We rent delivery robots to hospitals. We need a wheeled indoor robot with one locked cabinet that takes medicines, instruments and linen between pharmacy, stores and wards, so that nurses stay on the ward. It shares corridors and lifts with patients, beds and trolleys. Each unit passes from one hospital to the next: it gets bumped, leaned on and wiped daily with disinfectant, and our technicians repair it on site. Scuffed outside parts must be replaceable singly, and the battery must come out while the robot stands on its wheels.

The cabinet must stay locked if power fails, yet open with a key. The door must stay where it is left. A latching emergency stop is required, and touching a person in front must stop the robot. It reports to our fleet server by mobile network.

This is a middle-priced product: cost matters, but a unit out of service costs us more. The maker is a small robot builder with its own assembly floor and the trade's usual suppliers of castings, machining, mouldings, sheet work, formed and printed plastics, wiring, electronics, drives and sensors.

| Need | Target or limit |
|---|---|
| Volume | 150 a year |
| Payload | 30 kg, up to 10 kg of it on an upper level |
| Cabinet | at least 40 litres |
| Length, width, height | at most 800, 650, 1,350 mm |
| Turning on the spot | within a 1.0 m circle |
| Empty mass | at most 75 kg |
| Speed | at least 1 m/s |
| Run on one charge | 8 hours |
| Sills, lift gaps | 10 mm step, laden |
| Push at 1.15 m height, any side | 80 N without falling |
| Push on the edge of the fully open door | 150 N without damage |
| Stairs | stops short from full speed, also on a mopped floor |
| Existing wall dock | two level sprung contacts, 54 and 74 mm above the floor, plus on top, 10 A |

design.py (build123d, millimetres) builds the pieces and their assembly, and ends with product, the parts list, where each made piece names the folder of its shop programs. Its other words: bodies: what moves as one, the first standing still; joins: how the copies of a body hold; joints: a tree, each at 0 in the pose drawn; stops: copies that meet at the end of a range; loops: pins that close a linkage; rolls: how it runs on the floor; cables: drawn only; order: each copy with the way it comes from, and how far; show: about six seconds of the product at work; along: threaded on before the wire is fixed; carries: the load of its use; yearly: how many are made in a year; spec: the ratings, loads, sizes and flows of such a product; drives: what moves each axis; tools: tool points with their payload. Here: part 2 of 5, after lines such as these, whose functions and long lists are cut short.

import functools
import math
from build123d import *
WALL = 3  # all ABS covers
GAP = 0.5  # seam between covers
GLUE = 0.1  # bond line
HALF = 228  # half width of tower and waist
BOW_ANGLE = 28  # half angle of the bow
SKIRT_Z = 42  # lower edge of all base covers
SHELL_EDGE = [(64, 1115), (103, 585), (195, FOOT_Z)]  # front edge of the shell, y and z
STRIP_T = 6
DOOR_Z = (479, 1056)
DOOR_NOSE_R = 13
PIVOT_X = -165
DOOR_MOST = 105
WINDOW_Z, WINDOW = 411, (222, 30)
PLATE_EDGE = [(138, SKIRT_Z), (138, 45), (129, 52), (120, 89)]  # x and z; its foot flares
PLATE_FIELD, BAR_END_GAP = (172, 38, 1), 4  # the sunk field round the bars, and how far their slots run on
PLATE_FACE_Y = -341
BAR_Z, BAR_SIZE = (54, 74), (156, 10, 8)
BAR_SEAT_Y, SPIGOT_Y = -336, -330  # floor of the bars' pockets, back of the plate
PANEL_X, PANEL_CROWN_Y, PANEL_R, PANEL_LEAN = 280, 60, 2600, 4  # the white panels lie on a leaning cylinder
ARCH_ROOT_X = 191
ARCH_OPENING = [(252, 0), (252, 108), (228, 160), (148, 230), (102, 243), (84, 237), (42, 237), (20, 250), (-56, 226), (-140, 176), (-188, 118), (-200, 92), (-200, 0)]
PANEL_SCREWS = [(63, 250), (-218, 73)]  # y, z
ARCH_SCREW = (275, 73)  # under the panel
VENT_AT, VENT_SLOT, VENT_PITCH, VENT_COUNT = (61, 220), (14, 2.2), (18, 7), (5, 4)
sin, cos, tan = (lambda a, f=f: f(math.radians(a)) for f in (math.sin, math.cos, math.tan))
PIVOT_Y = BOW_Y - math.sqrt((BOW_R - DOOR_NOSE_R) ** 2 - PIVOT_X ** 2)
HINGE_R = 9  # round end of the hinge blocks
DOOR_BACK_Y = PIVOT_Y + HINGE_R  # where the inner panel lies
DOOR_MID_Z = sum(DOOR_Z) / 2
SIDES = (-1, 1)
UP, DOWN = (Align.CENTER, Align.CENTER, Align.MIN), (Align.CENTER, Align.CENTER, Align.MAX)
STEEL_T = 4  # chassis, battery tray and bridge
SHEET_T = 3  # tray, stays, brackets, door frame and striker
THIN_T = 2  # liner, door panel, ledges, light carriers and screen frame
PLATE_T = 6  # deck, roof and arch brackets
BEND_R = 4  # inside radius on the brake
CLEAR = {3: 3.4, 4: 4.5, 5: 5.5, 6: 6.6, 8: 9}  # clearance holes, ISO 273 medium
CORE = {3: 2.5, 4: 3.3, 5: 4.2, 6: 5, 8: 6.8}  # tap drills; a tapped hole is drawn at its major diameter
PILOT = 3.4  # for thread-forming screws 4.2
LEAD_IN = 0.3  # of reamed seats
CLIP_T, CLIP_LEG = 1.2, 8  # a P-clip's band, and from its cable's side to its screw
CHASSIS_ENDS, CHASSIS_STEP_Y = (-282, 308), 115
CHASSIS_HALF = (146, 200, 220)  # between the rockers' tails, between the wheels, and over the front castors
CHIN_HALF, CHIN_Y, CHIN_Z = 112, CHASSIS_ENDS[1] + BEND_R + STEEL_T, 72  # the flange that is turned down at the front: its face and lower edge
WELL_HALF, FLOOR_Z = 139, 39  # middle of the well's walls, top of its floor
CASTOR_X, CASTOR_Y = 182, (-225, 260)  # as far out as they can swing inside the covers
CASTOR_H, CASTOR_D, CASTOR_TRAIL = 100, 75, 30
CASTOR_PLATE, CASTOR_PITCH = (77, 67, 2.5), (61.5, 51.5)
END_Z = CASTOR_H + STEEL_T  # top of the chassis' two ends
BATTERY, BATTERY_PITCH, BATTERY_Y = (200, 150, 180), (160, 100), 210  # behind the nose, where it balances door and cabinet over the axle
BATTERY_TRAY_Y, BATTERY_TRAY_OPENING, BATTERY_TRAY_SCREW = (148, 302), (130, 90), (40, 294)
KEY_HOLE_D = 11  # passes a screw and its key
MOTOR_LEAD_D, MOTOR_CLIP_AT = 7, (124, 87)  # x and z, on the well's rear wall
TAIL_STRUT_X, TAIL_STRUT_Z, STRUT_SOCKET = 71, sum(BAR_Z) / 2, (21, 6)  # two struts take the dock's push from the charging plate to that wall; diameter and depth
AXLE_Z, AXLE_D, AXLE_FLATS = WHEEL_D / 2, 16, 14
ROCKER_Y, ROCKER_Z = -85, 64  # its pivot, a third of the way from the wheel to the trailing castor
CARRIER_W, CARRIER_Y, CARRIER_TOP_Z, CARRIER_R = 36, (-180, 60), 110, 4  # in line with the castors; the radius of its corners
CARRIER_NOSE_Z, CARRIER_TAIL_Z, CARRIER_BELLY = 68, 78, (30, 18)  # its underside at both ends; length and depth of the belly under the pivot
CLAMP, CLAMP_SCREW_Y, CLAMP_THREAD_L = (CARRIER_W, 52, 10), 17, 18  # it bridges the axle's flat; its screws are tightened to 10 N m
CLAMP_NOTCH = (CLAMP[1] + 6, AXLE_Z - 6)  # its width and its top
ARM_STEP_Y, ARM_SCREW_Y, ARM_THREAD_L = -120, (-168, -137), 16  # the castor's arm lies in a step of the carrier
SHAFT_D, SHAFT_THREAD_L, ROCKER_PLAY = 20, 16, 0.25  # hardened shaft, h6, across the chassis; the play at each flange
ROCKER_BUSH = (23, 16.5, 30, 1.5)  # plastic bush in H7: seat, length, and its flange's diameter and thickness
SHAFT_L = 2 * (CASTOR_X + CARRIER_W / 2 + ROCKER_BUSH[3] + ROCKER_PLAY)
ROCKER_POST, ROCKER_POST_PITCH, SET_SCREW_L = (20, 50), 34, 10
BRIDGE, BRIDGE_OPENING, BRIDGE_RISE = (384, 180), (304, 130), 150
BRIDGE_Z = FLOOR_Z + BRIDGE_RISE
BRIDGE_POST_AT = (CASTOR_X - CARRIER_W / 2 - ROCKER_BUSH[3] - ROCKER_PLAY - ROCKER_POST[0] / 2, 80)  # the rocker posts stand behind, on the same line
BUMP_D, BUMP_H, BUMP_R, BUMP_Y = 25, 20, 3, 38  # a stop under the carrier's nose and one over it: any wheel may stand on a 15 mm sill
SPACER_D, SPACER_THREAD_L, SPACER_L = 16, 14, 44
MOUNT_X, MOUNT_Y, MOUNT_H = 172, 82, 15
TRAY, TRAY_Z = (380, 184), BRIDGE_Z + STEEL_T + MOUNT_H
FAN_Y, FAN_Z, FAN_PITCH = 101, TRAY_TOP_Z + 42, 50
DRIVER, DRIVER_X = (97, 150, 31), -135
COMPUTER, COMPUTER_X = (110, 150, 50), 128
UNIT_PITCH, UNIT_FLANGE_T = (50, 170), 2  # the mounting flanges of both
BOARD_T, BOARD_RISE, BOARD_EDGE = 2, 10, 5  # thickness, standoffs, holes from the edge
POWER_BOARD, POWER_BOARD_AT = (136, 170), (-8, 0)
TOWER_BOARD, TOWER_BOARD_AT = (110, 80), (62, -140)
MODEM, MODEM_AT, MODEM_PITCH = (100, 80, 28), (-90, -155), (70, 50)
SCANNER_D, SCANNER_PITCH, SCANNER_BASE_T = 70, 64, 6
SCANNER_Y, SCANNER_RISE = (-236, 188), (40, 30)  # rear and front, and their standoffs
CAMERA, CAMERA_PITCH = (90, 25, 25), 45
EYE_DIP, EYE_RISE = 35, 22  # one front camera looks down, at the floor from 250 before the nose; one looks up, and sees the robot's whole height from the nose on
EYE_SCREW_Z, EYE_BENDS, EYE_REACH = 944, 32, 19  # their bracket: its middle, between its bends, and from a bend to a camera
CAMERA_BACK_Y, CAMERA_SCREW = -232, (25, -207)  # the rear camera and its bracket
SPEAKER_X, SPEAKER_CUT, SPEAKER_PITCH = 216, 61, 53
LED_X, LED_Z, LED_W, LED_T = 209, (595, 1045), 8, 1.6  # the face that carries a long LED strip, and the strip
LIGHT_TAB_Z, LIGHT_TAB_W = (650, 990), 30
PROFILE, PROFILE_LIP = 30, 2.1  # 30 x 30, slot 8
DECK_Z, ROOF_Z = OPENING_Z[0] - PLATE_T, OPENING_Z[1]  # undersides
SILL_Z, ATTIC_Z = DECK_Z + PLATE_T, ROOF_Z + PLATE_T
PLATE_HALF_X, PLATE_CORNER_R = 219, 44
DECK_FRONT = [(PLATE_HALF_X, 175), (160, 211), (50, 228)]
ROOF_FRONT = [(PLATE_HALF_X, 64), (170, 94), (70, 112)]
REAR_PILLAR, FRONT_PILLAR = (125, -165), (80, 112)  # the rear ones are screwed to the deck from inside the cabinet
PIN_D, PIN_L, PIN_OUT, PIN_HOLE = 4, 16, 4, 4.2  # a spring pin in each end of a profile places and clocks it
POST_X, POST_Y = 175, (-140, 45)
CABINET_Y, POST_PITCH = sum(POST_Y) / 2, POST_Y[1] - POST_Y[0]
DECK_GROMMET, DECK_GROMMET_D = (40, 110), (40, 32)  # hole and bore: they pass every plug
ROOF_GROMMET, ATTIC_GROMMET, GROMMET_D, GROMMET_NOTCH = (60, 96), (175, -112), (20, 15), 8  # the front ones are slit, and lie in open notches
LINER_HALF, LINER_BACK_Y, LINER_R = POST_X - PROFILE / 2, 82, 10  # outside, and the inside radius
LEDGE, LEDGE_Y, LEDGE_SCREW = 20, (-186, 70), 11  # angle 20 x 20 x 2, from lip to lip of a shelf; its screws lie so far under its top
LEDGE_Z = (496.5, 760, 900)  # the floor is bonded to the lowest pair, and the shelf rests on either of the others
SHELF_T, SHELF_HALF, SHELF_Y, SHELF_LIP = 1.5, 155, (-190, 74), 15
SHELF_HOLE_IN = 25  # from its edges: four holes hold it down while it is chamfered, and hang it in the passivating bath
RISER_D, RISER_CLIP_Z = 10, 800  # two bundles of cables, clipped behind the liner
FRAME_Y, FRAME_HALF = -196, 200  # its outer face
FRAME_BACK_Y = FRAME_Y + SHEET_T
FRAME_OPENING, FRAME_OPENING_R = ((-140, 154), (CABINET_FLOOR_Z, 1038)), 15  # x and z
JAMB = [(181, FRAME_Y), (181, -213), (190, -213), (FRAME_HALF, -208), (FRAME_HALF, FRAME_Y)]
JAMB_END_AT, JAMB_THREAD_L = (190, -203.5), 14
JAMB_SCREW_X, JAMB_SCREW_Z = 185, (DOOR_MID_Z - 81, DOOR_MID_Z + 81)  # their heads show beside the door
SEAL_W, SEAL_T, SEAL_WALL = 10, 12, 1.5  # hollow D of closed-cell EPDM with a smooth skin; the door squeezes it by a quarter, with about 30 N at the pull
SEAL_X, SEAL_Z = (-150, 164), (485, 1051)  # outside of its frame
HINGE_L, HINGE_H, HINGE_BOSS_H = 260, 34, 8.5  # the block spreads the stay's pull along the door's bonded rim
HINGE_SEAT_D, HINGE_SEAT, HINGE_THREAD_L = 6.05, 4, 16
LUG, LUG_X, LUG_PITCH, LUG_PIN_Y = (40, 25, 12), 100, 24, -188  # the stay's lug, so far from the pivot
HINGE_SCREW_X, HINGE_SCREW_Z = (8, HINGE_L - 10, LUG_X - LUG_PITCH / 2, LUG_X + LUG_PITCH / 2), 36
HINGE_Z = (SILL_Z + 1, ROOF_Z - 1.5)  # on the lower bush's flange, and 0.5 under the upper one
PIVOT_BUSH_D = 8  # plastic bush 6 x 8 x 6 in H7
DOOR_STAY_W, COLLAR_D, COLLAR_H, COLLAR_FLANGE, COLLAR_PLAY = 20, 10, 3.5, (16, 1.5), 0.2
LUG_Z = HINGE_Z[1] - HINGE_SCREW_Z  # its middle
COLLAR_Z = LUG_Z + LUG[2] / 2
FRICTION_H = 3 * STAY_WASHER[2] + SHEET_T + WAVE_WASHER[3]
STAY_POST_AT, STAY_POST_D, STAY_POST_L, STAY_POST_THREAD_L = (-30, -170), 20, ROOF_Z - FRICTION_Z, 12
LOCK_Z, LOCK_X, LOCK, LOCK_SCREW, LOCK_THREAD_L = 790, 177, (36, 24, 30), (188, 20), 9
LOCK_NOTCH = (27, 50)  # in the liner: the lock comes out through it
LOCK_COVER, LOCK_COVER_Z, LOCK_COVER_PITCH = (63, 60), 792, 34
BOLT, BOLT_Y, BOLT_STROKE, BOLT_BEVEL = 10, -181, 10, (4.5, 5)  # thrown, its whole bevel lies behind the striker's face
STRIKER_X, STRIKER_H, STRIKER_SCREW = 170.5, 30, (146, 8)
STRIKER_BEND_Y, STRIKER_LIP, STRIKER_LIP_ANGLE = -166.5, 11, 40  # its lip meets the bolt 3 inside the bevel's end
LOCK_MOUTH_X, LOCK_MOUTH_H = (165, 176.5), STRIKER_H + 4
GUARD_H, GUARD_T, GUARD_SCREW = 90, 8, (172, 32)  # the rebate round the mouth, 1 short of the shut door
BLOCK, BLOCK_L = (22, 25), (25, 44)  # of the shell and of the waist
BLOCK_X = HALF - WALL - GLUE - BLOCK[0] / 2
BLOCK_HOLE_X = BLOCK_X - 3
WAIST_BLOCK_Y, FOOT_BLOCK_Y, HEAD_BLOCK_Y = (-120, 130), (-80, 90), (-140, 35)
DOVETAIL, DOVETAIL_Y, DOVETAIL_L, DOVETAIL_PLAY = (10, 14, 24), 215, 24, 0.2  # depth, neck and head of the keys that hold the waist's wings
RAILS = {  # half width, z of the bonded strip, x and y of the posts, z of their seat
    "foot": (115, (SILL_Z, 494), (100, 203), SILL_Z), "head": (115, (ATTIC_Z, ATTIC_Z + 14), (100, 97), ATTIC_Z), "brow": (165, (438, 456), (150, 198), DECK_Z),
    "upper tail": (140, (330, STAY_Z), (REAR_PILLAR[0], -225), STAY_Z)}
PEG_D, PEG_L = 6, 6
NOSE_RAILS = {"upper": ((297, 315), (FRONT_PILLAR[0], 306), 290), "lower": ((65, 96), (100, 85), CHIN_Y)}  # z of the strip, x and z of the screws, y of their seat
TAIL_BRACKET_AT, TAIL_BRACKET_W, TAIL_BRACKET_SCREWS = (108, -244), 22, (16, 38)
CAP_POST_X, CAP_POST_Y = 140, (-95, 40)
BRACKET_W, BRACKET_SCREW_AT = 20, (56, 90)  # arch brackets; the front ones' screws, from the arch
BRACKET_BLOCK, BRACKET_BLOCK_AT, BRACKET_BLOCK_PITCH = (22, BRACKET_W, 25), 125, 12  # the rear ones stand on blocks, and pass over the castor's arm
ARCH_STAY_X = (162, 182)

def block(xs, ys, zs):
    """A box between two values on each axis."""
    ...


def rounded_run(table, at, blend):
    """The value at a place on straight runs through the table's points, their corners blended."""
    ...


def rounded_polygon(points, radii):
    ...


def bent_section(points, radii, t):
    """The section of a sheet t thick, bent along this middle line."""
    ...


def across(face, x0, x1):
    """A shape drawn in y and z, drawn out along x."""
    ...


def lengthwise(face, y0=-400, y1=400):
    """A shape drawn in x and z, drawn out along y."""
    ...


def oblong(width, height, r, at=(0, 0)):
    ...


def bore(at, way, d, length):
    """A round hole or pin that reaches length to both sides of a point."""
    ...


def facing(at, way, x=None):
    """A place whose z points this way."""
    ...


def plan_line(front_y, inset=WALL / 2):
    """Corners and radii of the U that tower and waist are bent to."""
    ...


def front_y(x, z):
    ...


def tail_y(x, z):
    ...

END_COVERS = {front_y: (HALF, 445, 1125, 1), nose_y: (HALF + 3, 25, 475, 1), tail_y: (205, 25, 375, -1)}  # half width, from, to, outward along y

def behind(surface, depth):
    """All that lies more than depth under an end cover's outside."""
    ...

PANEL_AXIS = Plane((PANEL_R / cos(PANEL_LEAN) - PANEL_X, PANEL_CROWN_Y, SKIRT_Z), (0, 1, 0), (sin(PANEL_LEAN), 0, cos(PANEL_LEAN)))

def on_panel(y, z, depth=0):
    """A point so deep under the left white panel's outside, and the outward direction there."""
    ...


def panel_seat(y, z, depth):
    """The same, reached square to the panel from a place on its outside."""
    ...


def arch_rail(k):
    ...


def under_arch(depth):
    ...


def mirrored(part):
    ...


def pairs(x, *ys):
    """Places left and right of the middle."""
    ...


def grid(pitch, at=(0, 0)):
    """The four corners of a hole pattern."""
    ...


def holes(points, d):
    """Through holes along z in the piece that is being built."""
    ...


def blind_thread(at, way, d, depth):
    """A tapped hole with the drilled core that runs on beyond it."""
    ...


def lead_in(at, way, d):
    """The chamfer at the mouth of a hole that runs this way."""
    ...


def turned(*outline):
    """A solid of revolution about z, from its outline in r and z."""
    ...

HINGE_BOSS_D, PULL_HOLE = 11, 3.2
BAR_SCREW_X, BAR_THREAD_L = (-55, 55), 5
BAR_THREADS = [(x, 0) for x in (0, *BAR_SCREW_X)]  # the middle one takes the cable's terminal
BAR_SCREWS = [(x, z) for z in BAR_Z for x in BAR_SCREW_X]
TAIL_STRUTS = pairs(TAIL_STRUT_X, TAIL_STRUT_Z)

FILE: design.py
def make_charge_plate():
    length, high, thick = BAR_SIZE
    outline = rounded_polygon(PLATE_EDGE + [(-x, z) for x, z in PLATE_EDGE[::-1]], [1, 1, 8, 22, 22, 8, 1, 1])
    body = lambda sunk: lengthwise(outline, PLATE_FACE_Y + sunk, -300) & behind(tail_y, sunk - 7)
    with BuildPart() as plate:
        add(body(0))
        add(lengthwise(oblong(*PLATE_FIELD[:2], 4, (0, sum(BAR_Z) / 2 + 1)), -350, -300), mode=Mode.SUBTRACT)
        add(body(PLATE_FIELD[2]))
        add(behind(tail_y, -GLUE), mode=Mode.SUBTRACT)
        add(lengthwise(oblong(164, 34, 4, (0, sum(BAR_Z) / 2)), BAR_SEAT_Y - 2, SPIGOT_Y))  # spigot through the cover
        for side, z in zip(SIDES, BAR_Z):
            add(lengthwise(oblong(length + 2 * BAR_END_GAP, high + 1, high / 2 + 0.4, (0, z)), -350, BAR_SEAT_Y), mode=Mode.SUBTRACT)
            add(lengthwise(oblong(48, high - 1, 2, (-side * 18, z))), mode=Mode.SUBTRACT)  # the terminal is screwed to the bar itself
        for x, z in BAR_SCREWS:
            add(bore((x, PLATE_FACE_Y, z), (0, 1, 0), 3.4, 20), mode=Mode.SUBTRACT)
        (outer_d, deep), inner_r = STRUT_SOCKET, SPACER_D / 2 + GAP
        with Locations([facing((x, SPIGOT_Y, z), (0, 1, 0)) for x, z in TAIL_STRUTS]):
            add(turned((inner_r, 0), (outer_d / 2, 0), (outer_d / 2, deep), (inner_r + 0.8, deep), (inner_r, deep - 2)))  # sockets of the struts
    return plate.part


def make_charge_bar():
    length, high, thick = BAR_SIZE
    with BuildPart() as bar:
        with BuildSketch():
            SlotOverall(length, high)
        extrude(amount=thick)
        with Locations(BAR_THREADS):
            Cylinder(CORE[3] / 2, BAR_THREAD_L + 1.3, align=UP, mode=Mode.SUBTRACT)
            Cylinder(3 / 2, BAR_THREAD_L, align=UP, mode=Mode.SUBTRACT)  # M3
    return bar.part


@functools.cache
def make_arch_left():
    with BuildPart() as arch:
        add(block((-300, -ARCH_ROOT_X), (-400, 400), (SKIRT_Z, 400)))
        add(across(rounded_polygon(ARCH_OPENING, 8), -301, 0), mode=Mode.SUBTRACT)
        add(under_arch(0), mode=Mode.INTERSECT)
        add(under_arch(WALL), mode=Mode.SUBTRACT)
        for y, z in PANEL_SCREWS:
            add(bore(*panel_seat(y, z, WALL), 3.4, 6), mode=Mode.SUBTRACT)
        with Locations(facing(*panel_seat(*ARCH_SCREW, WALL))):
            add(turned((0, -6), (1.7, -6), (1.7, -1.76), (3.36, -0.1), (3.36, 1), (0, 1)), mode=Mode.SUBTRACT)  # countersunk for ISO 10642 M3
    return arch.part


def make_arch_right():
    return mirrored(make_arch_left())


@functools.cache
def make_side_panel_left():
    ring = lambda depth: Solid.make_cylinder(PANEL_R - depth, 700, PANEL_AXIS.offset(-300))
    rail = arch_rail(0)
    with BuildPart() as panel:
        add(across(Face(Wire([rail, Edge.make_line(rail @ 1, rail @ 0)])), -300, -200) & block((-300, 0), (-400, 400), (SKIRT_Z, 400)))
        add(ring(0), mode=Mode.INTERSECT)
        add(ring(WALL), mode=Mode.SUBTRACT)
        with BuildSketch(Plane.YZ.offset(-300)):
            with Locations(VENT_AT):
                with GridLocations(*VENT_PITCH, *VENT_COUNT):
                    SlotOverall(*VENT_SLOT)
        extrude(amount=100, mode=Mode.SUBTRACT)
        for y, z in PANEL_SCREWS:
            add(bore(*on_panel(y, z), 3.4, 6), mode=Mode.SUBTRACT)
    return panel.part


def make_side_panel_right():
    return mirrored(make_side_panel_left())


# ================================================================ Chassis and suspension

CHASSIS_LINE = ([(y, z - STEEL_T / 2) for y, z in ((CHASSIS_ENDS[0], END_Z), (-WELL_HALF, END_Z), (-WELL_HALF, FLOOR_Z), (WELL_HALF, FLOOR_Z), (WELL_HALF, END_Z), (CHIN_Y - STEEL_T / 2, END_Z))]
                + [(CHIN_Y - STEEL_T / 2, CHIN_Z)], [BEND_R + STEEL_T / 2] * 5)
CASTORS = pairs(CASTOR_X, *CASTOR_Y)
CASTOR_HOLES = [grid(CASTOR_PITCH[::-1], at) for at in CASTORS]
ROCKER_POSTS, BRIDGE_POSTS = pairs(BRIDGE_POST_AT[0], ROCKER_Y), pairs(*BRIDGE_POST_AT)
POST_FEET = [(x, y + side * ROCKER_POST_PITCH / 2) for x, y in ROCKER_POSTS for side in SIDES] + BRIDGE_POSTS
POST_HEADS = pairs(BRIDGE_POST_AT[0], -BRIDGE_POST_AT[1], BRIDGE_POST_AT[1])
BUMPS = pairs(CASTOR_X, BUMP_Y)
PILLARS = pairs(*REAR_PILLAR) + pairs(*FRONT_PILLAR)
POSTS = pairs(POST_X, *POST_Y)
PROFILE_VOID_PITCH = 23.2
PILLAR_PINS, POST_PINS = ([(x + math.copysign(PROFILE_VOID_PITCH / 2, x), y - PROFILE_VOID_PITCH / 2) for x, y in bars] for bars in (PILLARS, POSTS))
BATTERY_HOLES = grid(BATTERY_PITCH, (0, BATTERY_Y))
TAIL_BRACKET_HOLES = pairs(TAIL_BRACKET_AT[0], *[TAIL_BRACKET_AT[1] + y for y in TAIL_BRACKET_SCREWS])
NOSE_SCREWS = {name: pairs(*screw) for name, (_, screw, _) in NOSE_RAILS.items()}
CLAMP_HOLES = pairs(CASTOR_X, -CLAMP_SCREW_Y, CLAMP_SCREW_Y)
WELL_WALL_Y = STEEL_T / 2 - WELL_HALF
MOTOR_CLIP_HOLES = pairs(MOTOR_CLIP_AT[0] - MOTOR_LEAD_D / 2 - CLIP_LEG, MOTOR_CLIP_AT[1])
SCANNER_HOLES = [grid((SCANNER_PITCH, SCANNER_PITCH), (0, y)) for y in SCANNER_Y]
RAIL_HOLES = {name: pairs(*at) for name, (_, _, at, _) in RAILS.items()}
LAND = 2 * WALL + 0.03  # the arch's back lies so deep under the white panel


def bracket_place(side, y, z):
    """Where an arch bracket meets the arch: its x points outward, square to the panel as seen from above."""
    point, out = panel_seat(y, z, LAND)
    return facing((-side * point.X, point.Y, z - LAND * sin(PANEL_LEAN)), (0, 0, 1), (-side * out.X, out.Y, 0))


ARCH_BRACKETS, REAR_ARCH_BRACKETS = ([bracket_place(side, *at) for side in SIDES] for at in (ARCH_SCREW, PANEL_SCREWS[1]))
BRACKET_SCREWS = [(-reach, 0) for reach in BRACKET_SCREW_AT]
REAR_BRACKET_SCREWS = [(side * BRACKET_BLOCK_PITCH / 2 - BRACKET_BLOCK_AT, 0) for side in SIDES]
BRACKET_HOLES, REAR_BRACKET_HOLES = ([tuple((place * Pos(*at)).position)[:2] for place in places for at in screws]
                                     for places, screws in ((ARCH_BRACKETS, BRACKET_SCREWS), (REAR_ARCH_BRACKETS, REAR_BRACKET_SCREWS)))


def chassis_plan():
    (rear, middle, front), step = CHASSIS_HALF, CHASSIS_STEP_Y
    half = [(rear, CHASSIS_ENDS[0]), (rear, -step), (middle, -step), (middle, step), (front, step), (front, CHASSIS_ENDS[1]), (CHIN_HALF, CHASSIS_ENDS[1]), (CHIN_HALF, CHIN_Y + 1)]
    radii = [8, 4, 8, 4, 8, 8, 0, 0]
    return rounded_polygon(half + [(-x, y) for x, y in half[::-1]], radii + radii[::-1])


def make_chassis():
    with BuildPart() as chassis:
        extrude(Plane.YZ * bent_section(*CHASSIS_LINE, STEEL_T), HALF, both=True)
        extrude(chassis_plan(), END_Z + 1, dir=(0, 0, 1), mode=Mode.INTERSECT)
        add(holes(CASTOR_HOLES[1] + CASTOR_HOLES[3] + PILLARS, CLEAR[8]) + holes(POST_FEET, CLEAR[6]) + holes(PILLAR_PINS, PIN_HOLE), mode=Mode.SUBTRACT)
        add(holes(CLAMP_HOLES, KEY_HOLE_D), mode=Mode.SUBTRACT)  # a motor is changed from below and from the side
        add(holes(BATTERY_HOLES, KEY_HOLE_D), mode=Mode.SUBTRACT)  # the heads under the battery's tray drop into these
        for points, thread in ((BUMPS, 6), (pairs(*BATTERY_TRAY_SCREW) + TAIL_BRACKET_HOLES + REAR_BRACKET_HOLES, 4), (BRACKET_HOLES + SCANNER_HOLES[0], 3)):
            add(holes(points, thread), mode=Mode.SUBTRACT)
        add([bore((x, y, z), (0, 1, 0), 4, STEEL_T + 1) for y, points in ((-WELL_HALF, MOTOR_CLIP_HOLES), (CHIN_Y, NOSE_SCREWS["lower"])) for x, z in points], mode=Mode.SUBTRACT)  # M4
        add([bore((x, -WELL_HALF, z), (0, 1, 0), CLEAR[6], STEEL_T) for x, z in TAIL_STRUTS], mode=Mode.SUBTRACT)
    return chassis.part


def make_battery_tray():
    """With the nose off and its two screws out, it is lifted 4 and drawn forward with the pack."""
    with BuildPart() as tray:
        with BuildSketch():
            with Locations((0, sum(BATTERY_TRAY_Y) / 2)):
                RectangleRounded(BATTERY[0], BATTERY_TRAY_Y[1] - BATTERY_TRAY_Y[0], 8)
            with Locations((0, BATTERY_Y)):
                RectangleRounded(*BATTERY_TRAY_OPENING, 10, mode=Mode.SUBTRACT)
            for points, thread in ((BATTERY_HOLES, 6), (pairs(*BATTERY_TRAY_SCREW), 4)):
                with Locations(points):
                    Circle(CLEAR[thread] / 2, mode=Mode.SUBTRACT)
        extrude(amount=STEEL_T)
    return tray.part


def carrier_outline():
    """In y and z: the nose between the stops, the step for the castor's arm, the belly, the notch for the clamp and the slot for the axle."""
    (tail, nose), (belly, deep), r = CARRIER_Y, CARRIER_BELLY, CARRIER_R
    notch, slot, roof = CLAMP_NOTCH[0] / 2, AXLE_D / 2 + 0.1, AXLE_Z + AXLE_FLATS / 2
    corners = [((nose, CARRIER_NOSE_Z), r), ((nose, CARRIER_TOP_Z), r), ((ARM_STEP_Y, CARRIER_TOP_Z), 2), ((ARM_STEP_Y, CASTOR_H), r), ((tail, CASTOR_H), 2), ((tail, CARRIER_TAIL_Z), r),
               *[((ROCKER_Y + side * belly / 2, ROCKER_Z - deep), 20) for side in SIDES],
               ((-notch, CARRIER_NOSE_Z), 1), ((-notch, CLAMP_NOTCH[1]), r), ((-slot, CLAMP_NOTCH[1]), 1), ((-slot, roof), r),
               ((slot, roof), r), ((slot, CLAMP_NOTCH[1]), 1), ((notch, CLAMP_NOTCH[1]), r), ((notch, CARRIER_NOSE_Z), 1)]
    return rounded_polygon(*map(list, zip(*corners)))


@functools.cache
def make_carrier():
    """Rocks on the shaft, and bears on the upper flat of the hub motor's axle."""
    with BuildPart() as carrier:
        with BuildSketch(Plane.YZ):
            add(carrier_outline())
            with Locations((ROCKER_Y, ROCKER_Z)):
                Circle(ROCKER_BUSH[0] / 2, mode=Mode.SUBTRACT)
        extrude(amount=CARRIER_W / 2, both=True)
        for side in SIDES:
            add(lead_in((side * CARRIER_W / 2, ROCKER_Y, ROCKER_Z), (-side, 0, 0), ROCKER_BUSH[0]), mode=Mode.SUBTRACT)
            add(blind_thread((0, side * CLAMP_SCREW_Y, CLAMP_NOTCH[1]), (0, 0, 1), 6, CLAMP_THREAD_L), mode=Mode.SUBTRACT)
        for y in ARM_SCREW_Y:
            add(blind_thread((0, y, CASTOR_H), (0, 0, -1), 8, ARM_THREAD_L), mode=Mode.SUBTRACT)
    return carrier.part


def swing_to(face_z, stop_z):
    """How far the carrier rocks until a face of its nose meets the rim of a bump stop."""
    r = math.copysign(BUMP_R, stop_z - face_z)
    y, z = BUMP_Y + BUMP_D / 2 - BUMP_R - ROCKER_Y, stop_z + r - ROCKER_Z
    return round(math.degrees(math.atan2(z, y) - math.asin((face_z + r - ROCKER_Z) / math.hypot(y, z))), 1)


ROCKER_SWING = [swing_to(CARRIER_NOSE_Z, FLOOR_Z + BUMP_H), swing_to(CARRIER_TOP_Z, BRIDGE_Z - SPACER_L - BUMP_H)]


def make_castor_arm():
    """The carrier's tail, under which the rear castor swivels."""
    (length, width, _), neck = CASTOR_PLATE, ARM_STEP_Y - CARRIER_R - 1
    half = [(width / 2, CASTOR_Y[0] - length / 2), (width / 2, ARM_SCREW_Y[0]), (CARRIER_W / 2, neck)]
    with BuildPart() as arm:
        with BuildSketch():
            add(rounded_polygon(half + [(-x, y) for x, y in half[::-1]], 6))
            with Locations(grid(CASTOR_PITCH[::-1], (0, CASTOR_Y[0])) + [(0, y) for y in ARM_SCREW_Y]):
                Circle(CLEAR[8] / 2, mode=Mode.SUBTRACT)
        extrude(amount=PLATE_T)
    return arm.part


def make_rocker_shaft():
    return tapped_spacer(SHAFT_D - 0.02, SHAFT_L, SHAFT_THREAD_L, 8)


ROCKER_POST_THREADS = [((0, side * ROCKER_POST_PITCH / 2, 0), (0, 0, 1)) for side in SIDES] + [((0, -BRIDGE_POST_AT[1] - ROCKER_Y, BRIDGE_RISE), (0, 0, -1))]


def make_rocker_post():
    """The chassis hangs on the shaft by it; its head carries the bridge."""
    seat = Vector(0, 0, ROCKER_Z - FLOOR_Z)
    with BuildPart() as post:
        Box(*ROCKER_POST, BRIDGE_RISE, align=UP)
        add([bore(seat, (1, 0, 0), SHAFT_D, ROCKER_POST[0]), lead_in(seat + (ROCKER_POST[0] / 2, 0, 0), (-1, 0, 0), SHAFT_D)], mode=Mode.SUBTRACT)  # H7
        add(bore(seat + (0, ROCKER_POST[1] / 2, 0), (0, 1, 0), 6, ROCKER_POST[1] / 2), mode=Mode.SUBTRACT)  # M6, for the set screw
        for at, way in ROCKER_POST_THREADS:
            add(blind_thread(at, way, 6, SPACER_THREAD_L), mode=Mode.SUBTRACT)
    return post.part


def make_axle_clamp():
    with BuildPart() as clamp:
        with BuildSketch():
            RectangleRounded(*CLAMP[:2], 4)
            with Locations((0, -CLAMP_SCREW_Y), (0, CLAMP_SCREW_Y)):
                Circle(CLEAR[6] / 2, mode=Mode.SUBTRACT)
        extrude(amount=CLAMP[2])
    return clamp.part


def flanged_collar(shank, flange, bore_d):
    """Shank and flange by diameter and height; the shank's end is on z = 0."""
    with BuildPart() as collar:
        Cylinder(shank[0] / 2, shank[1], align=UP)
        chamfer(collar.edges().filter_by(GeomType.CIRCLE).sort_by(Axis.Z)[0], LEAD_IN)
        with Locations((0, 0, shank[1])):
            Cylinder(flange[0] / 2, flange[1], align=UP)
        Hole(bore_d / 2)
    return collar.part


def tapped_spacer(d, length, thread_length, thread=6):
    """Tapped at both ends."""
    with BuildPart() as spacer:
        Cylinder(d / 2, length, align=UP)
        chamfer(spacer.edges().filter_by(GeomType.CIRCLE), 0.5)
        add(blind_thread((0, 0, 0), (0, 0, 1), thread, thread_length) + blind_thread((0, 0, length), (0, 0, -1), thread, thread_length), mode=Mode.SUBTRACT)
    return spacer.part


def make_bump_spacer():
    return tapped_spacer(SPACER_D, SPACER_L, SPACER_THREAD_L)


def make_bridge_post():
    return tapped_spacer(SPACER_D, BRIDGE_RISE, SPACER_THREAD_L)


TAIL_STRUT_L = WELL_WALL_Y - STEEL_T - SPIGOT_Y - GAP


def make_tail_strut():
    """Fits either way round. The charging plate gives by a seam's width, and then bears on its end."""
    return tapped_spacer(SPACER_D, TAIL_STRUT_L, SPACER_THREAD_L)


MOUNTS = pairs(MOUNT_X, -MOUNT_Y, MOUNT_Y)
ARCH_STAY_HOLES = [(side * x, PANEL_SCREWS[0][0]) for side in SIDES for x in ARCH_STAY_X]


def make_bridge():
    """Ties the four posts together, and carries the upper bump stops and the electronics."""
    with BuildPart() as bridge:
        with BuildSketch():
            RectangleRounded(*BRIDGE, 6)
            RectangleRounded(*BRIDGE_OPENING, 12, mode=Mode.SUBTRACT)
            for points, d in ((POST_HEADS + BUMPS, CLEAR[6]), (MOUNTS, 4), (ARCH_STAY_HOLES, 3)):
                with Locations(points):
                    Circle(d / 2, mode=Mode.SUBTRACT)
        extrude(amount=STEEL_T)
    return bridge.part


def bracket_line(foot_z, screw_z, reach):
    """Middle line of a bracket whose leg leans with the arch; the origin is on the leg's face, at its screw."""
    rise = foot_z + PLATE_T / 2 - (screw_z - LAND * sin(PANEL_LEAN))
    leg = lambda z: (-z * tan(PANEL_LEAN) - PLATE_T / 2 / cos(PANEL_LEAN), z)
    return [(-reach, rise), leg(rise), leg(-math.copysign(10, rise))], [1.5 * PLATE_T]


def leaning_bracket(line, screws, thread):
    with BuildPart() as bracket:
        extrude(Plane.XZ * bent_section(*line, PLATE_T), BRACKET_W / 2, both=True)
        add(bore((0, 0, 0), (cos(PANEL_LEAN), 0, sin(PANEL_LEAN)), 3, PLATE_T + 2), mode=Mode.SUBTRACT)  # M3
        add(holes(screws, CLEAR[thread]), mode=Mode.SUBTRACT)
    return bracket.part


ARCH_STAYS = [bracket_place(side, *PANEL_SCREWS[0]) for side in SIDES]
ARCH_STAY_SCREWS = [(x - ARCH_STAYS[1].position.X, 0) for x in ARCH_STAY_X]
REAR_BRACKET_Z = END_Z + BRACKET_BLOCK[2]
BRACKET_LINE = bracket_line(END_Z, ARCH_SCREW[1], BRACKET_SCREW_AT[1] + 8)
REAR_BRACKET_LINE = bracket_line(REAR_BRACKET_Z, PANEL_SCREWS[1][1], BRACKET_BLOCK_AT + BRACKET_BLOCK[0] / 2)
ARCH_STAY_LINE = bracket_line(BRIDGE_Z + STEEL_T, PANEL_SCREWS[0][1], 8 - ARCH_STAY_SCREWS[0][0])


def make_arch_bracket():
    return leaning_bracket(BRACKET_LINE, BRACKET_SCREWS, 3)


def make_rear_arch_bracket():
    return leaning_bracket(REAR_BRACKET_LINE, REAR_BRACKET_SCREWS, 4)


def make_arch_stay():
    return leaning_bracket(ARCH_STAY_LINE, ARCH_STAY_SCREWS, 3)


def make_bracket_block():
    with BuildPart() as piece:
        Box(*BRACKET_BLOCK)
        add(holes(pairs(BRACKET_BLOCK_PITCH / 2, 0), CLEAR[4]), mode=Mode.SUBTRACT)
    return piece.part


# ================================================================ Electronics tray and boards

def board_holes(size, at=(0, 0)):
    return grid([v - 2 * BOARD_EDGE for v in size], at)


SHEET_MID_R = BEND_R + SHEET_T / 2
TRAY_LINE = ([(-TRAY[1] / 2, TRAY_Z + SHEET_T / 2), (FAN_Y - SHEET_T / 2, TRAY_Z + SHEET_T / 2), (FAN_Y - SHEET_T / 2, FAN_Z + 35)], [SHEET_MID_R])
UNIT_HOLES = grid(UNIT_PITCH, (DRIVER_X, 0)) + grid(UNIT_PITCH, (COMPUTER_X, 0))
FAN_HOLES = grid((FAN_PITCH, FAN_PITCH), (0, FAN_Z))

def make_tray():
    with BuildPart() as tray:
        extrude(Plane.YZ * bent_section(*TRAY_LINE, SHEET_T), 38, both=True)  # with the fan's tab
        with BuildSketch(Plane.XY.offset(TRAY_Z)):
            RectangleRounded(*TRAY, 6)
        extrude(amount=SHEET_T)
        add(holes(MOUNTS, CLEAR[4]), mode=Mode.SUBTRACT)
        add(holes(board_holes(POWER_BOARD, POWER_BOARD_AT) + UNIT_HOLES, 3), mode=Mode.SUBTRACT)
        add(bore((0, FAN_Y, FAN_Z), (0, 1, 0), 56, 5), mode=Mode.SUBTRACT)
        add([bore((x, FAN_Y, z), (0, 1, 0), CLEAR[4], 5) for x, z in FAN_HOLES], mode=Mode.SUBTRACT)
    return tray.part


def bare_board(size):
    with BuildPart() as board:
        with BuildSketch():
            RectangleRounded(*size, 3)
            with Locations(board_holes(size)):
                Circle(3.2 / 2, mode=Mode.SUBTRACT)
        extrude(amount=BOARD_T)
    return board.part


def make_power_board():
    return bare_board(POWER_BOARD)


def make_tower_board():
    return bare_board(TOWER_BOARD)


CAMERA_LINE = ([(CAMERA_SCREW[1] + 9, DECK_Z - SHEET_T / 2), (CAMERA_BACK_Y + SHEET_T / 2, DECK_Z - SHEET_T / 2), (CAMERA_BACK_Y + SHEET_T / 2, WINDOW_Z - 10)], [SHEET_MID_R])
CAMERA_HOLES = [side * CAMERA_PITCH / 2 for side in SIDES]


def make_camera_bracket():
    with BuildPart() as bracket:
        extrude(Plane.YZ * bent_section(*CAMERA_LINE, SHEET_T), CAMERA_SCREW[0] + 8, both=True)
        add(holes(pairs(*CAMERA_SCREW), CLEAR[4]), mode=Mode.SUBTRACT)
        add([bore((x, CAMERA_BACK_Y, WINDOW_Z), (0, 1, 0), CLEAR[3], 5) for x in CAMERA_HOLES], mode=Mode.SUBTRACT)
    return bracket.part


def dipped_tab(y, z, dip, reach, way):
    """The tab of an upright sheet, bent at y and z so that its face toward way looks down: the end of its middle line, and a place on that face.
    With dip and reach negative, it is a tab at the sheet's foot, and looks up."""
    along, out = Vector(0, way * sin(dip), cos(dip)), Vector(0, way * cos(dip), -sin(dip))
    middle = Vector(0, y, z) + along * reach
    return tuple(middle + along * math.copysign(13, reach))[1:], facing(middle + out * SHEET_T / 2, out, (1, 0, 0))


EYE_BEND, LOW_EYE_BEND = ((LINER_BACK_Y + SHEET_T / 2, EYE_SCREW_Z - side * EYE_BENDS / 2) for side in SIDES)
EYE_TAB_END, EYE = dipped_tab(*EYE_BEND, EYE_DIP, EYE_REACH, 1)
LOW_EYE_TAB_END, LOW_EYE = dipped_tab(*LOW_EYE_BEND, -EYE_RISE, -EYE_REACH, 1)
EYE_LINE = ([LOW_EYE_TAB_END, LOW_EYE_BEND, EYE_BEND, EYE_TAB_END], [SHEET_MID_R] * 2)
EYE_SCREWS = [(x, EYE_SCREW_Z) for x in CAMERA_HOLES]


def make_front_camera_bracket():
    """The cameras' lines of sight cross, so that one small window serves both."""
    with BuildPart() as bracket:
        extrude(Plane.YZ * bent_section(*EYE_LINE, SHEET_T), CAMERA_SCREW[0] + 8, both=True)
        add([bore((x, LINER_BACK_Y, z), (0, 1, 0), 3, 5) for x, z in EYE_SCREWS], mode=Mode.SUBTRACT)  # M3
        with Locations([eye * Pos(x, 0) for eye in (EYE, LOW_EYE) for x in CAMERA_HOLES]):
            Cylinder(CLEAR[3] / 2, SHEET_T, align=DOWN, mode=Mode.SUBTRACT)
    return bracket.part


POST_FACE_Y = POST_Y[1] + PROFILE / 2
LED_LINE = [(z, (rounded_run([(b, a) for a, b in SHELL_EDGE[1::-1]], z, 1) + front_y(HALF - STRIP_T, z)) / 2) for z in LED_Z]  # z and y, in the middle of the light strip
LIGHT_LINE = ([(10 - POST_X, POST_FACE_Y + THIN_T / 2), (THIN_T / 2 - LED_X, POST_FACE_Y + THIN_T / 2), (THIN_T / 2 - LED_X, LED_LINE[0][1] + LED_W)], [BEND_R + THIN_T / 2])


@functools.cache
def make_light_carrier_left():
    """Holds a long LED strip 11 behind the light strip, facing it."""
    back = POST_FACE_Y + THIN_T + BEND_R + 1  # clear of the tabs' bend
    with BuildPart() as carrier:
        for z in LIGHT_TAB_Z:
            extrude(bent_section(*LIGHT_LINE, THIN_T).moved(Pos(0, 0, z)), LIGHT_TAB_W / 2, both=True)
        add(block((-HALF, 0), (back, HALF), (0, ROOF_Z)), mode=Mode.SUBTRACT)
        ends = [(y + LED_W / 2 + 2, z + 3 * side) for side, (z, y) in zip(SIDES, LED_LINE)]
        add(across(rounded_polygon(ends + [(back, z) for _, z in ends[::-1]], 3), -LED_X, THIN_T - LED_X))
        add([bore((-POST_X, POST_FACE_Y, z), (0, 1, 0), CLEAR[5], 5) for z in LIGHT_TAB_Z], mode=Mode.SUBTRACT)
    return carrier.part


def make_light_carrier_right():
    return mirrored(make_light_carrier_left())


SPEAKER_RISE = SPEAKER_X - POST_X - PROFILE / 2
SPEAKER_LINE = ([(side * x, z) for side in SIDES for x, z in [(POST_PITCH / 2 + 12, SHEET_T / 2), (55, SHEET_T / 2), (55, SPEAKER_RISE - SHEET_T / 2)][::-side]], [SHEET_MID_R] * 4)
SPEAKER_HOLES = grid((SPEAKER_PITCH, SPEAKER_PITCH))


def make_speaker_bridge():
    with BuildPart() as bridge:
        extrude(Plane.XZ * bent_section(*SPEAKER_LINE, SHEET_T), 38, both=True)
        Hole(SPEAKER_CUT / 2)
        add(holes(pairs(POST_PITCH / 2, 0), CLEAR[5]), mode=Mode.SUBTRACT)
        add(holes(SPEAKER_HOLES, 3), mode=Mode.SUBTRACT)
    return bridge.part


# ================================================================ Frame and cabinet

PROFILE_SLOT = [(4.1, PROFILE / 2), (4.1, PROFILE / 2 - PROFILE_LIP), (8.25, PROFILE / 2 - PROFILE_LIP), (8.25, 9.8), (4.45, 6)]  # half of one slot
PROFILE_SIDE = [(-x, y) for x, y in PROFILE_SLOT] + PROFILE_SLOT[::-1] + [(PROFILE / 2 - 1, PROFILE / 2), (PROFILE / 2, PROFILE / 2 - 1)]
PROFILE_OUTLINE = [p for turn in (lambda x, y: (x, y), lambda x, y: (y, -x), lambda x, y: (-x, -y), lambda x, y: (-y, x)) for p in (turn(*q) for q in PROFILE_SIDE)]
PROFILE_VOIDS, PROFILE_VOID_D, PROFILE_THREAD_L = grid([PROFILE_VOID_PITCH] * 2), PIN_D, 18


def profile(length):
    with BuildPart() as bar:
        with BuildSketch():
            Polygon(*PROFILE_OUTLINE[::-1], align=None)
            Circle(CORE[8] / 2, mode=Mode.SUBTRACT)
            with Locations(PROFILE_VOIDS):
                Circle(PROFILE_VOID_D / 2, mode=Mode.SUBTRACT)
        extrude(amount=length)
        with Locations((0, 0, 0), (0, 0, length)):
            Cylinder(8 / 2, 2 * PROFILE_THREAD_L, mode=Mode.SUBTRACT)  # M8 at each end
    return bar.part


def make_pillar():
    return profile(DECK_Z - FLOOR_Z)


def make_rear_pillar():
    return profile(DECK_Z - END_Z)


def make_post():
    return profile(ROOF_Z - SILL_Z)


def cabinet_plate(front, z, inward, clear_4, more):
    """Deck or roof: follows the shell's bowed rear, and carries posts, jambs and one of the door's bushes."""
    corners, radii = plan_line(0, WALL + 1)
    apex = corners[2]
    half = [(PLATE_HALF_X, apex[1] + PLATE_HALF_X * tan(BOW_ANGLE)), *front]
    half_radii = [PLATE_CORNER_R, 10, 60, 60]
    with BuildPart() as plate:
        outline = rounded_polygon([*half[1:], *[(-x, y) for x, y in half[::-1]], apex, half[0]], half_radii[1:] + half_radii[::-1] + [radii[1], half_radii[0]])
        extrude(outline.moved(Pos(0, 0, z)), PLATE_T, dir=(0, 0, 1))
        for points, d in ((POSTS, CLEAR[8]), (POST_PINS, PIN_HOLE), (pairs(*JAMB_END_AT), CLEAR[5]), ([(PIVOT_X, PIVOT_Y)], PIVOT_BUSH_D), (clear_4, CLEAR[4]), *more):
            add(holes(points, d), mode=Mode.SUBTRACT)
        add(lead_in((PIVOT_X, PIVOT_Y, z + (1 + inward) * PLATE_T / 2), (0, 0, -inward), PIVOT_BUSH_D), mode=Mode.SUBTRACT)
    return plate.part


def make_deck():
    return cabinet_plate(DECK_FRONT, DECK_Z, 1, pairs(BLOCK_HOLE_X, *FOOT_BLOCK_Y) + RAIL_HOLES["brow"],
                         [(PILLARS, CLEAR[8]), (PILLAR_PINS, PIN_HOLE), (pairs(*DECK_GROMMET), DECK_GROMMET_D[0]), (RAIL_HOLES["foot"], CLEAR[PEG_D]),
                          (pairs(BLOCK_HOLE_X, *WAIST_BLOCK_Y) + pairs(*CAMERA_SCREW), 4), (SCANNER_HOLES[1], 3)])


def make_roof():
    with BuildPart() as roof:
        add(cabinet_plate(ROOF_FRONT, ROOF_Z, -1, pairs(CAP_POST_X, *CAP_POST_Y) + grid(MODEM_PITCH, MODEM_AT),
                          [(pairs(*ROOF_GROMMET) + pairs(*ATTIC_GROMMET), GROMMET_D[0]), ([STAY_POST_AT], CLEAR[6]),
                           (RAIL_HOLES["head"] + pairs(BLOCK_HOLE_X, *HEAD_BLOCK_Y), 4), (board_holes(TOWER_BOARD, TOWER_BOARD_AT), 3)]))
        with Locations([(x, y, ROOF_Z) for x, y in pairs(*ROOF_GROMMET)]):
            Box(GROMMET_NOTCH, 2 * GROMMET_D[0], PLATE_T, align=(Align.CENTER, Align.MIN, Align.MIN), mode=Mode.SUBTRACT)
    return roof.part


CABINET_Z = (SILL_Z + GAP, ROOF_Z - GAP)
LINER_LINE = ([(side * (LINER_HALF - THIN_T / 2), y) for side in SIDES for y in (FRAME_BACK_Y, LINER_BACK_Y - THIN_T / 2)[::-side]], [LINER_R + THIN_T / 2] * 2)
RISER_CLIP_HOLES = pairs(ROOF_GROMMET[0] - RISER_D / 2 - CLIP_LEG, RISER_CLIP_Z)
LOCK_COVER_HOLES = [(POST_Y[0], LOCK_COVER_Z + side * LOCK_COVER_PITCH / 2) for side in SIDES]


def make_liner():
    """Its seams with floor, roof and door frame are filled with a bead of sealant, which is left out"""
    with BuildPart() as liner:
        extrude(bent_section(*LINER_LINE, THIN_T).moved(Pos(0, 0, CABINET_Z[0])), CABINET_Z[1] - CABINET_Z[0], dir=(0, 0, 1))
        add([bore((0, y, z - LEDGE_SCREW), (1, 0, 0), CLEAR[5], HALF) for y in POST_Y for z in LEDGE_Z], mode=Mode.SUBTRACT)
        add([bore((x, LINER_BACK_Y, z), (0, 1, 0), CLEAR[3], 5) for x, z in EYE_SCREWS], mode=Mode.SUBTRACT)
        add([bore((x, LINER_BACK_Y, z), (0, 1, 0), CLEAR[4], 5) for x, z in RISER_CLIP_HOLES], mode=Mode.SUBTRACT)
        add([bore((LINER_HALF, y, z), (1, 0, 0), CLEAR[5], 5) for y, z in LOCK_COVER_HOLES], mode=Mode.SUBTRACT)
        add(across(oblong(2 * LOCK_NOTCH[0], LOCK_NOTCH[1], 2, (FRAME_BACK_Y, LOCK_Z)), 0, HALF), mode=Mode.SUBTRACT)
    return liner.part


def make_lock_cover():
    with BuildPart() as cover:
        with BuildSketch(Plane.YZ.offset(LINER_HALF - 2 * THIN_T)):
            with Locations((FRAME_BACK_Y + LOCK_COVER[0] / 2, LOCK_COVER_Z)):
                RectangleRounded(*LOCK_COVER, 2)
            with Locations(LOCK_COVER_HOLES):
                Circle(CLEAR[5] / 2, mode=Mode.SUBTRACT)
        extrude(amount=THIN_T)
    return cover.part


LEDGE_L = LEDGE_Y[1] - LEDGE_Y[0]
LEDGE_HOLES = [side * (y - sum(LEDGE_Y) / 2) for side in SIDES for y in POST_Y]  # one pair for the left side, one for the right


def make_ledge():
    """An angle along x with its heel on the axis; the shelf lies on the leg along y."""
    with BuildPart() as ledge:
        with BuildSketch(Plane.YZ):
            Rectangle(LEDGE, THIN_T, align=Align.MIN)
            Rectangle(THIN_T, LEDGE, align=Align.MIN)
        extrude(amount=LEDGE_L / 2, both=True)
        add([bore((x, 0, LEDGE_SCREW), (0, 1, 0), CLEAR[5], 5) for x in LEDGE_HOLES], mode=Mode.SUBTRACT)
    return ledge.part


SHELF_LINE = ([(y, z) for y, way in ((SHELF_Y[0] + SHELF_T / 2, 1), (SHELF_Y[1] - SHELF_T / 2, -1)) for z in (SHELF_T - SHELF_LIP, SHELF_T / 2)[::way]], [2 + SHELF_T / 2] * 2)
SHELF_HOLES = pairs(SHELF_HALF - SHELF_HOLE_IN, SHELF_Y[0] + SHELF_HOLE_IN, SHELF_Y[1] - SHELF_HOLE_IN)


def make_shelf():
    with BuildPart() as shelf:
        extrude(Plane.YZ * bent_section(*SHELF_LINE, SHELF_T), SHELF_HALF, both=True)
        add(holes(SHELF_HOLES, CLEAR[4]), mode=Mode.SUBTRACT)
    return shelf.part


def make_cabinet_floor():
    """One smooth plate over the deck's screws and pins. It is bedded in sealant all round, which is cut to reach the tower's rear screws."""
    half, front, back = LINER_HALF - THIN_T - GAP, FRAME_BACK_Y + GAP, LINER_BACK_Y - THIN_T - GAP
    with BuildPart() as floor:
        with BuildSketch():
            add(rounded_polygon([(-half, front), (half, front), (half, back), (-half, back)], [1, 1, LINER_R - GAP, LINER_R - GAP]))
        extrude(amount=PLATE_T)
    return floor.part


JAMB_SCREWS = pairs(JAMB_SCREW_X, *JAMB_SCREW_Z)
GUARD_SCREWS = [(GUARD_SCREW[0], LOCK_Z + side * GUARD_SCREW[1]) for side in SIDES]
LOCK_SCREWS = [(LOCK_SCREW[0], LOCK_Z + side * LOCK_SCREW[1]) for side in SIDES]


def make_door_frame():
    (left, right), (sill, head) = FRAME_OPENING
    with BuildPart() as frame:
        with BuildSketch(Plane.XZ.offset(-FRAME_BACK_Y)):
            with Locations((0, sum(CABINET_Z) / 2)):
                Rectangle(2 * FRAME_HALF, CABINET_Z[1] - CABINET_Z[0])
            with Locations(((left + right) / 2, (sill + head) / 2)):
                RectangleRounded(right - left, head - sill, FRAME_OPENING_R, mode=Mode.SUBTRACT)
            with Locations((sum(LOCK_MOUTH_X) / 2, LOCK_Z)):
                RectangleRounded(LOCK_MOUTH_X[1] - LOCK_MOUTH_X[0], LOCK_MOUTH_H, 2, mode=Mode.SUBTRACT)  # the lock's mouth, which shows beside the open door
            with Locations(JAMB_SCREWS):
                Circle(3 / 2, mode=Mode.SUBTRACT)  # M3
            with Locations(LOCK_SCREWS + GUARD_SCREWS):
                Circle(CLEAR[3] / 2, mode=Mode.SUBTRACT)
        extrude(amount=SHEET_T)
    return frame.part


def make_lock_guard():
    """A rebate between mouth and jamb, screwed from behind: a blade in the door's gap ends on it."""
    left, right = LOCK_MOUTH_X[0] + 1, JAMB[0][0] - GAP
    with BuildPart() as guard:
        with BuildSketch(Plane.XZ.offset(-FRAME_Y)):
            with Locations(((left + right) / 2, LOCK_Z)):
                RectangleRounded(right - left, GUARD_H, 2)
            with Locations((LOCK_MOUTH_X[0], LOCK_Z)):
                RectangleRounded(2 * (LOCK_MOUTH_X[1] - LOCK_MOUTH_X[0]), LOCK_MOUTH_H, 2, mode=Mode.SUBTRACT)
            with Locations(GUARD_SCREWS):
                Circle(3 / 2, mode=Mode.SUBTRACT)  # M3
        extrude(amount=GUARD_T)
    return guard.part


def make_jamb():
    """The right one as drawn; the left one is the same, upside down."""
    length = ROOF_Z - SILL_Z
    with BuildPart() as jamb:
        with BuildSketch():
            Polygon(*JAMB, align=None)
        extrude(amount=length / 2, both=True)
        for side in SIDES:
            add(blind_thread((*JAMB_END_AT, side * length / 2), (0, 0, -side), 5, JAMB_THREAD_L), mode=Mode.SUBTRACT)
        add([bore((JAMB_SCREW_X, FRAME_Y, z - DOOR_MID_Z), (0, 1, 0), CLEAR[3], 20) for z in JAMB_SCREW_Z], mode=Mode.SUBTRACT)
        for x, z in LOCK_SCREWS:
            add(blind_thread((x, FRAME_Y, z - DOOR_MID_Z), (0, -1, 0), 3, LOCK_THREAD_L), mode=Mode.SUBTRACT)
    return jamb.part


SEAL_L = (SEAL_X[1] - SEAL_X[0] - SEAL_W, SEAL_Z[1] - SEAL_Z[0] - SEAL_W)  # along the middle


def seal_section():
    """A hollow D: its adhesive back lies on y = 0, and its crown points to -y."""
    with BuildSketch() as section:
        for inset, mode in ((0, Mode.ADD), (SEAL_WALL, Mode.SUBTRACT)):
            r, spring = SEAL_W / 2 - inset, SEAL_W / 2 - SEAL_T
            with BuildLine():
                Polyline((-r, spring), (-r, -inset), (r, -inset), (r, spring))
                ThreePointArc((r, spring), (0, spring - r), (-r, spring))
            make_face(mode=mode)
    return section.sketch.face()


def seal(length):
    """Mitred at both ends, with +x outward; the four are bonded into one closed frame."""
    with BuildPart() as strip:
        extrude(seal_section(), length / 2 + SEAL_W, both=True)
        for end in SIDES:
            split(bisect_by=Plane((0, 0, end * length / 2), z_dir=(-1, 0, end)), keep=Keep.BOTTOM)
    return strip.part


def make_cross_seal():
    return seal(SEAL_L[0])


def make_side_seal():
    return seal(SEAL_L[1])


# ================================================================ Inside of the door, drawn shut

HINGES = [Pos(PIVOT_X, PIVOT_Y, HINGE_Z[0]), Pos(PIVOT_X, PIVOT_Y, HINGE_Z[1]) * Rot(180, 0, 0)]
HINGE_HOLES = [(PIVOT_X + x, z) for z in (HINGE_Z[0] + HINGE_SCREW_Z, LUG_Z) for x in HINGE_SCREW_X]
HINGE_SCREWS, LUG_SCREWS = HINGE_HOLES[:-2], HINGE_HOLES[-2:]
STRIKER_SCREWS = [(STRIKER_SCREW[0], LOCK_Z + side * STRIKER_SCREW[1]) for side in SIDES]
DOOR_FACE_Y = DOOR_BACK_Y + THIN_T
DOOR_SLAM = round(math.degrees((FRAME_Y - GUARD_T - DOOR_FACE_Y) / (DOOR_NOSE_R - 2 * PIVOT_X)), 2)  # past shut, until it meets the lock's guard
STRIKER_TIP = (STRIKER_X - STRIKER_LIP * sin(STRIKER_LIP_ANGLE), STRIKER_BEND_Y + STRIKER_LIP * cos(STRIKER_LIP_ANGLE))
STRIKER_LINE = ([(x, DOOR_BACK_Y - SHEET_T / 2) for x in (STRIKER_SCREW[0] - 6, STRIKER_X)] + [(STRIKER_X, STRIKER_BEND_Y), STRIKER_TIP], [1.5 * SHEET_T] * 2)


def door_at(angle):
    return Pos(PIVOT_X, PIVOT_Y) * Rot(0, 0, -angle) * Pos(-PIVOT_X, -PIVOT_Y)


def stay_pins(angle):
    """The door stay's two pins when the door is so far open: on the lug, and on the post."""
    return (door_at(angle) * Pos(PIVOT_X + LUG_X, LUG_PIN_Y, COLLAR_Z)).position, Vector(*STAY_POST_AT, COLLAR_Z)


DOOR_STAY_SPAN = [(post - lug).length for lug, post in (stay_pins(0), stay_pins(DOOR_MOST))]


def make_door_panel():
    with BuildPart() as panel:
        with BuildSketch(Plane.XZ.offset(-DOOR_FACE_Y)):
            with Locations((0, DOOR_MID_Z)):
                RectangleRounded(2 * (DOOR_NOSE_R - PIVOT_X), DOOR_Z[1] - DOOR_Z[0], 6)
            with Locations((STRIKER_X - 1, LOCK_Z)):
                RectangleRounded(8, STRIKER_H + 1, 0.4, mode=Mode.SUBTRACT)
            for points, thread in ((HINGE_HOLES, 4), (STRIKER_SCREWS, 3)):
                with Locations(points):
                    Circle(CLEAR[thread] / 2, mode=Mode.SUBTRACT)
        extrude(amount=THIN_T)
    return panel.part


def make_hinge_block():
    with BuildPart() as hinge:
        with BuildSketch(Plane.XY.offset(HINGE_BOSS_H)):
            Circle(HINGE_R)
            Rectangle(HINGE_L, 2 * HINGE_R, align=(Align.MIN, Align.CENTER))
        extrude(amount=HINGE_H)
        Cylinder(HINGE_BOSS_D / 2, HINGE_BOSS_H, align=UP)
        Cylinder(HINGE_SEAT_D / 2, HINGE_SEAT, align=UP, mode=Mode.SUBTRACT)  # pilots the shoulder screw 6, ISO 7379
        add(lead_in((0, 0, 0), (0, 0, 1), HINGE_SEAT_D), mode=Mode.SUBTRACT)
        add(blind_thread((0, 0, 0), (0, 0, 1), 5, HINGE_THREAD_L), mode=Mode.SUBTRACT)
        add([bore((x, 0, HINGE_SCREW_Z), (0, 1, 0), 4, HINGE_R) for x in HINGE_SCREW_X], mode=Mode.SUBTRACT)  # M4
    return hinge.part


def make_striker():
    """Its lip is bent away from the lock, and leads the bolt in when the door is slammed."""
    with BuildPart() as striker:
        extrude(bent_section(*STRIKER_LINE, SHEET_T).moved(Pos(0, 0, LOCK_Z)), STRIKER_H / 2, both=True)
        fillet([e for e in striker.edges().filter_by(GeomType.LINE) if abs(e.length - SHEET_T) < 0.01 and e.center().Y > STRIKER_BEND_Y], 3)
        add(across(oblong(BOLT + 1.6, BOLT + 3, 0.5, (BOLT_Y - 0.5, LOCK_Z)), STRIKER_X - 2, STRIKER_X + 2), mode=Mode.SUBTRACT)
        add([bore((x, DOOR_BACK_Y, z), (0, 1, 0), 3, 4) for x, z in STRIKER_SCREWS], mode=Mode.SUBTRACT)  # M3
    return striker.part


def make_stay_lug():
    """Screwed through the inner panel into the upper hinge block."""
    with BuildPart() as lug:
        Box(*LUG)
        add([bore((side * LUG_PITCH / 2, 0, 0), (0, 1, 0), CLEAR[4], LUG[1]) for side in SIDES], mode=Mode.SUBTRACT)
        with Locations((0, LUG_PIN_Y - DOOR_FACE_Y - LUG[1] / 2)):
            Hole(6 / 2)  # M6
    return lug.part


def make_stay_post():
    return tapped_spacer(STAY_POST_D, STAY_POST_L, STAY_POST_THREAD_L)


def make_stay_collar():
    return flanged_collar((COLLAR_D, COLLAR_H), COLLAR_FLANGE, CLEAR[6])


def make_friction_collar():
    """Holds the wave washer at 30 N: the stay drags with 15 N, and the door stays where it is left."""
    return flanged_collar((COLLAR_D, FRICTION_H), COLLAR_FLANGE, CLEAR[6])


def make_door_stay():
    """Turns on the lug and slides on the post; the far end of its slot stops the open door."""
    near, far, wide = DOOR_STAY_SPAN[0] - 3, DOOR_STAY_SPAN[1] - COLLAR_PLAY / 2, COLLAR_D + COLLAR_PLAY
    with BuildPart() as stay:
        with BuildSketch(Plane.XY.offset(COLLAR_H / 2)):
            SlotArc(Edge.make_line((0, 0), (far + 2, 0)), DOOR_STAY_W)
            SlotArc(Edge.make_line((near, 0), (far, 0)), wide, mode=Mode.SUBTRACT)
            Circle(wide / 2, mode=Mode.SUBTRACT)
        extrude(amount=SHEET_T / 2, both=True)
    return stay.part


# ================================================================ What holds the covers

def cover_block(length, hole_d):
    """Bonded to a cover by its +x face."""
    with BuildPart() as piece:
        with BuildSketch():
            Rectangle(*BLOCK)
            with Locations((BLOCK_HOLE_X - BLOCK_X, 0)):
                Circle(hole_d / 2, mode=Mode.SUBTRACT)
        extrude(amount=length / 2, both=True)
    return piece.part


def make_shell_block():
    return cover_block(BLOCK_L[0], PILOT)


def make_head_block():
    return cover_block(BLOCK_L[0], CLEAR[4])


def make_waist_block():
    return cover_block(BLOCK_L[1], CLEAR[4])


def dovetail(grow=0):
    """In plan, from its face on x = 0."""
    deep, neck, head = DOVETAIL
    return Face(Wire.make_polygon([(0, neck / 2 + grow), (-deep - grow, head / 2 + grow), (-deep - grow, -head / 2 - grow), (0, -neck / 2 - grow)]))


def at_both_wings(z):
    return [Location((x, y, z), (0, 0, 0 if x > 0 else 180)) for x, y in pairs(HALF - WALL - GLUE, DOVETAIL_Y)]


def make_waist_key():
    """Bonded inside a wing of the waist; its tapered end finds the notch in the nose floor as the tower is lowered."""
    with BuildPart() as key:
        extrude(dovetail(), DOVETAIL_L / 2, dir=(0, 0, -1))
        loft([dovetail().moved(Pos(0, 0, -DOVETAIL_L / 2)), dovetail(-3).moved(Pos(0, 0, -DOVETAIL_L))])
    return key.part


def cover_strip(surface, half, zs, feet):
    """A strip that is bonded inside an end cover, with a web to each of these points in plan."""
    way, (z0, z1) = END_COVERS[surface][3], zs
    with BuildPart() as strip:
        add(lengthwise(oblong(2 * half, z1 - z0, 0, (0, (z0 + z1) / 2)), 0, way * 400))
        add(behind(surface, WALL + 4), mode=Mode.SUBTRACT)
        add(block((-half, half), (0, surface(half, z1) - way * 40), zs), mode=Mode.SUBTRACT)
        for x, y in feet:
            root = math.copysign(min(abs(x), half - 10), x)
            with BuildSketch(Plane.XY.offset(z0)):
                SlotArc(Edge.make_line((x, y), (root, surface(root, (z0 + z1) / 2))), 4)
            extrude(amount=z1 - z0)
        add(behind(surface, WALL + GLUE), mode=Mode.INTERSECT)
    return strip.part
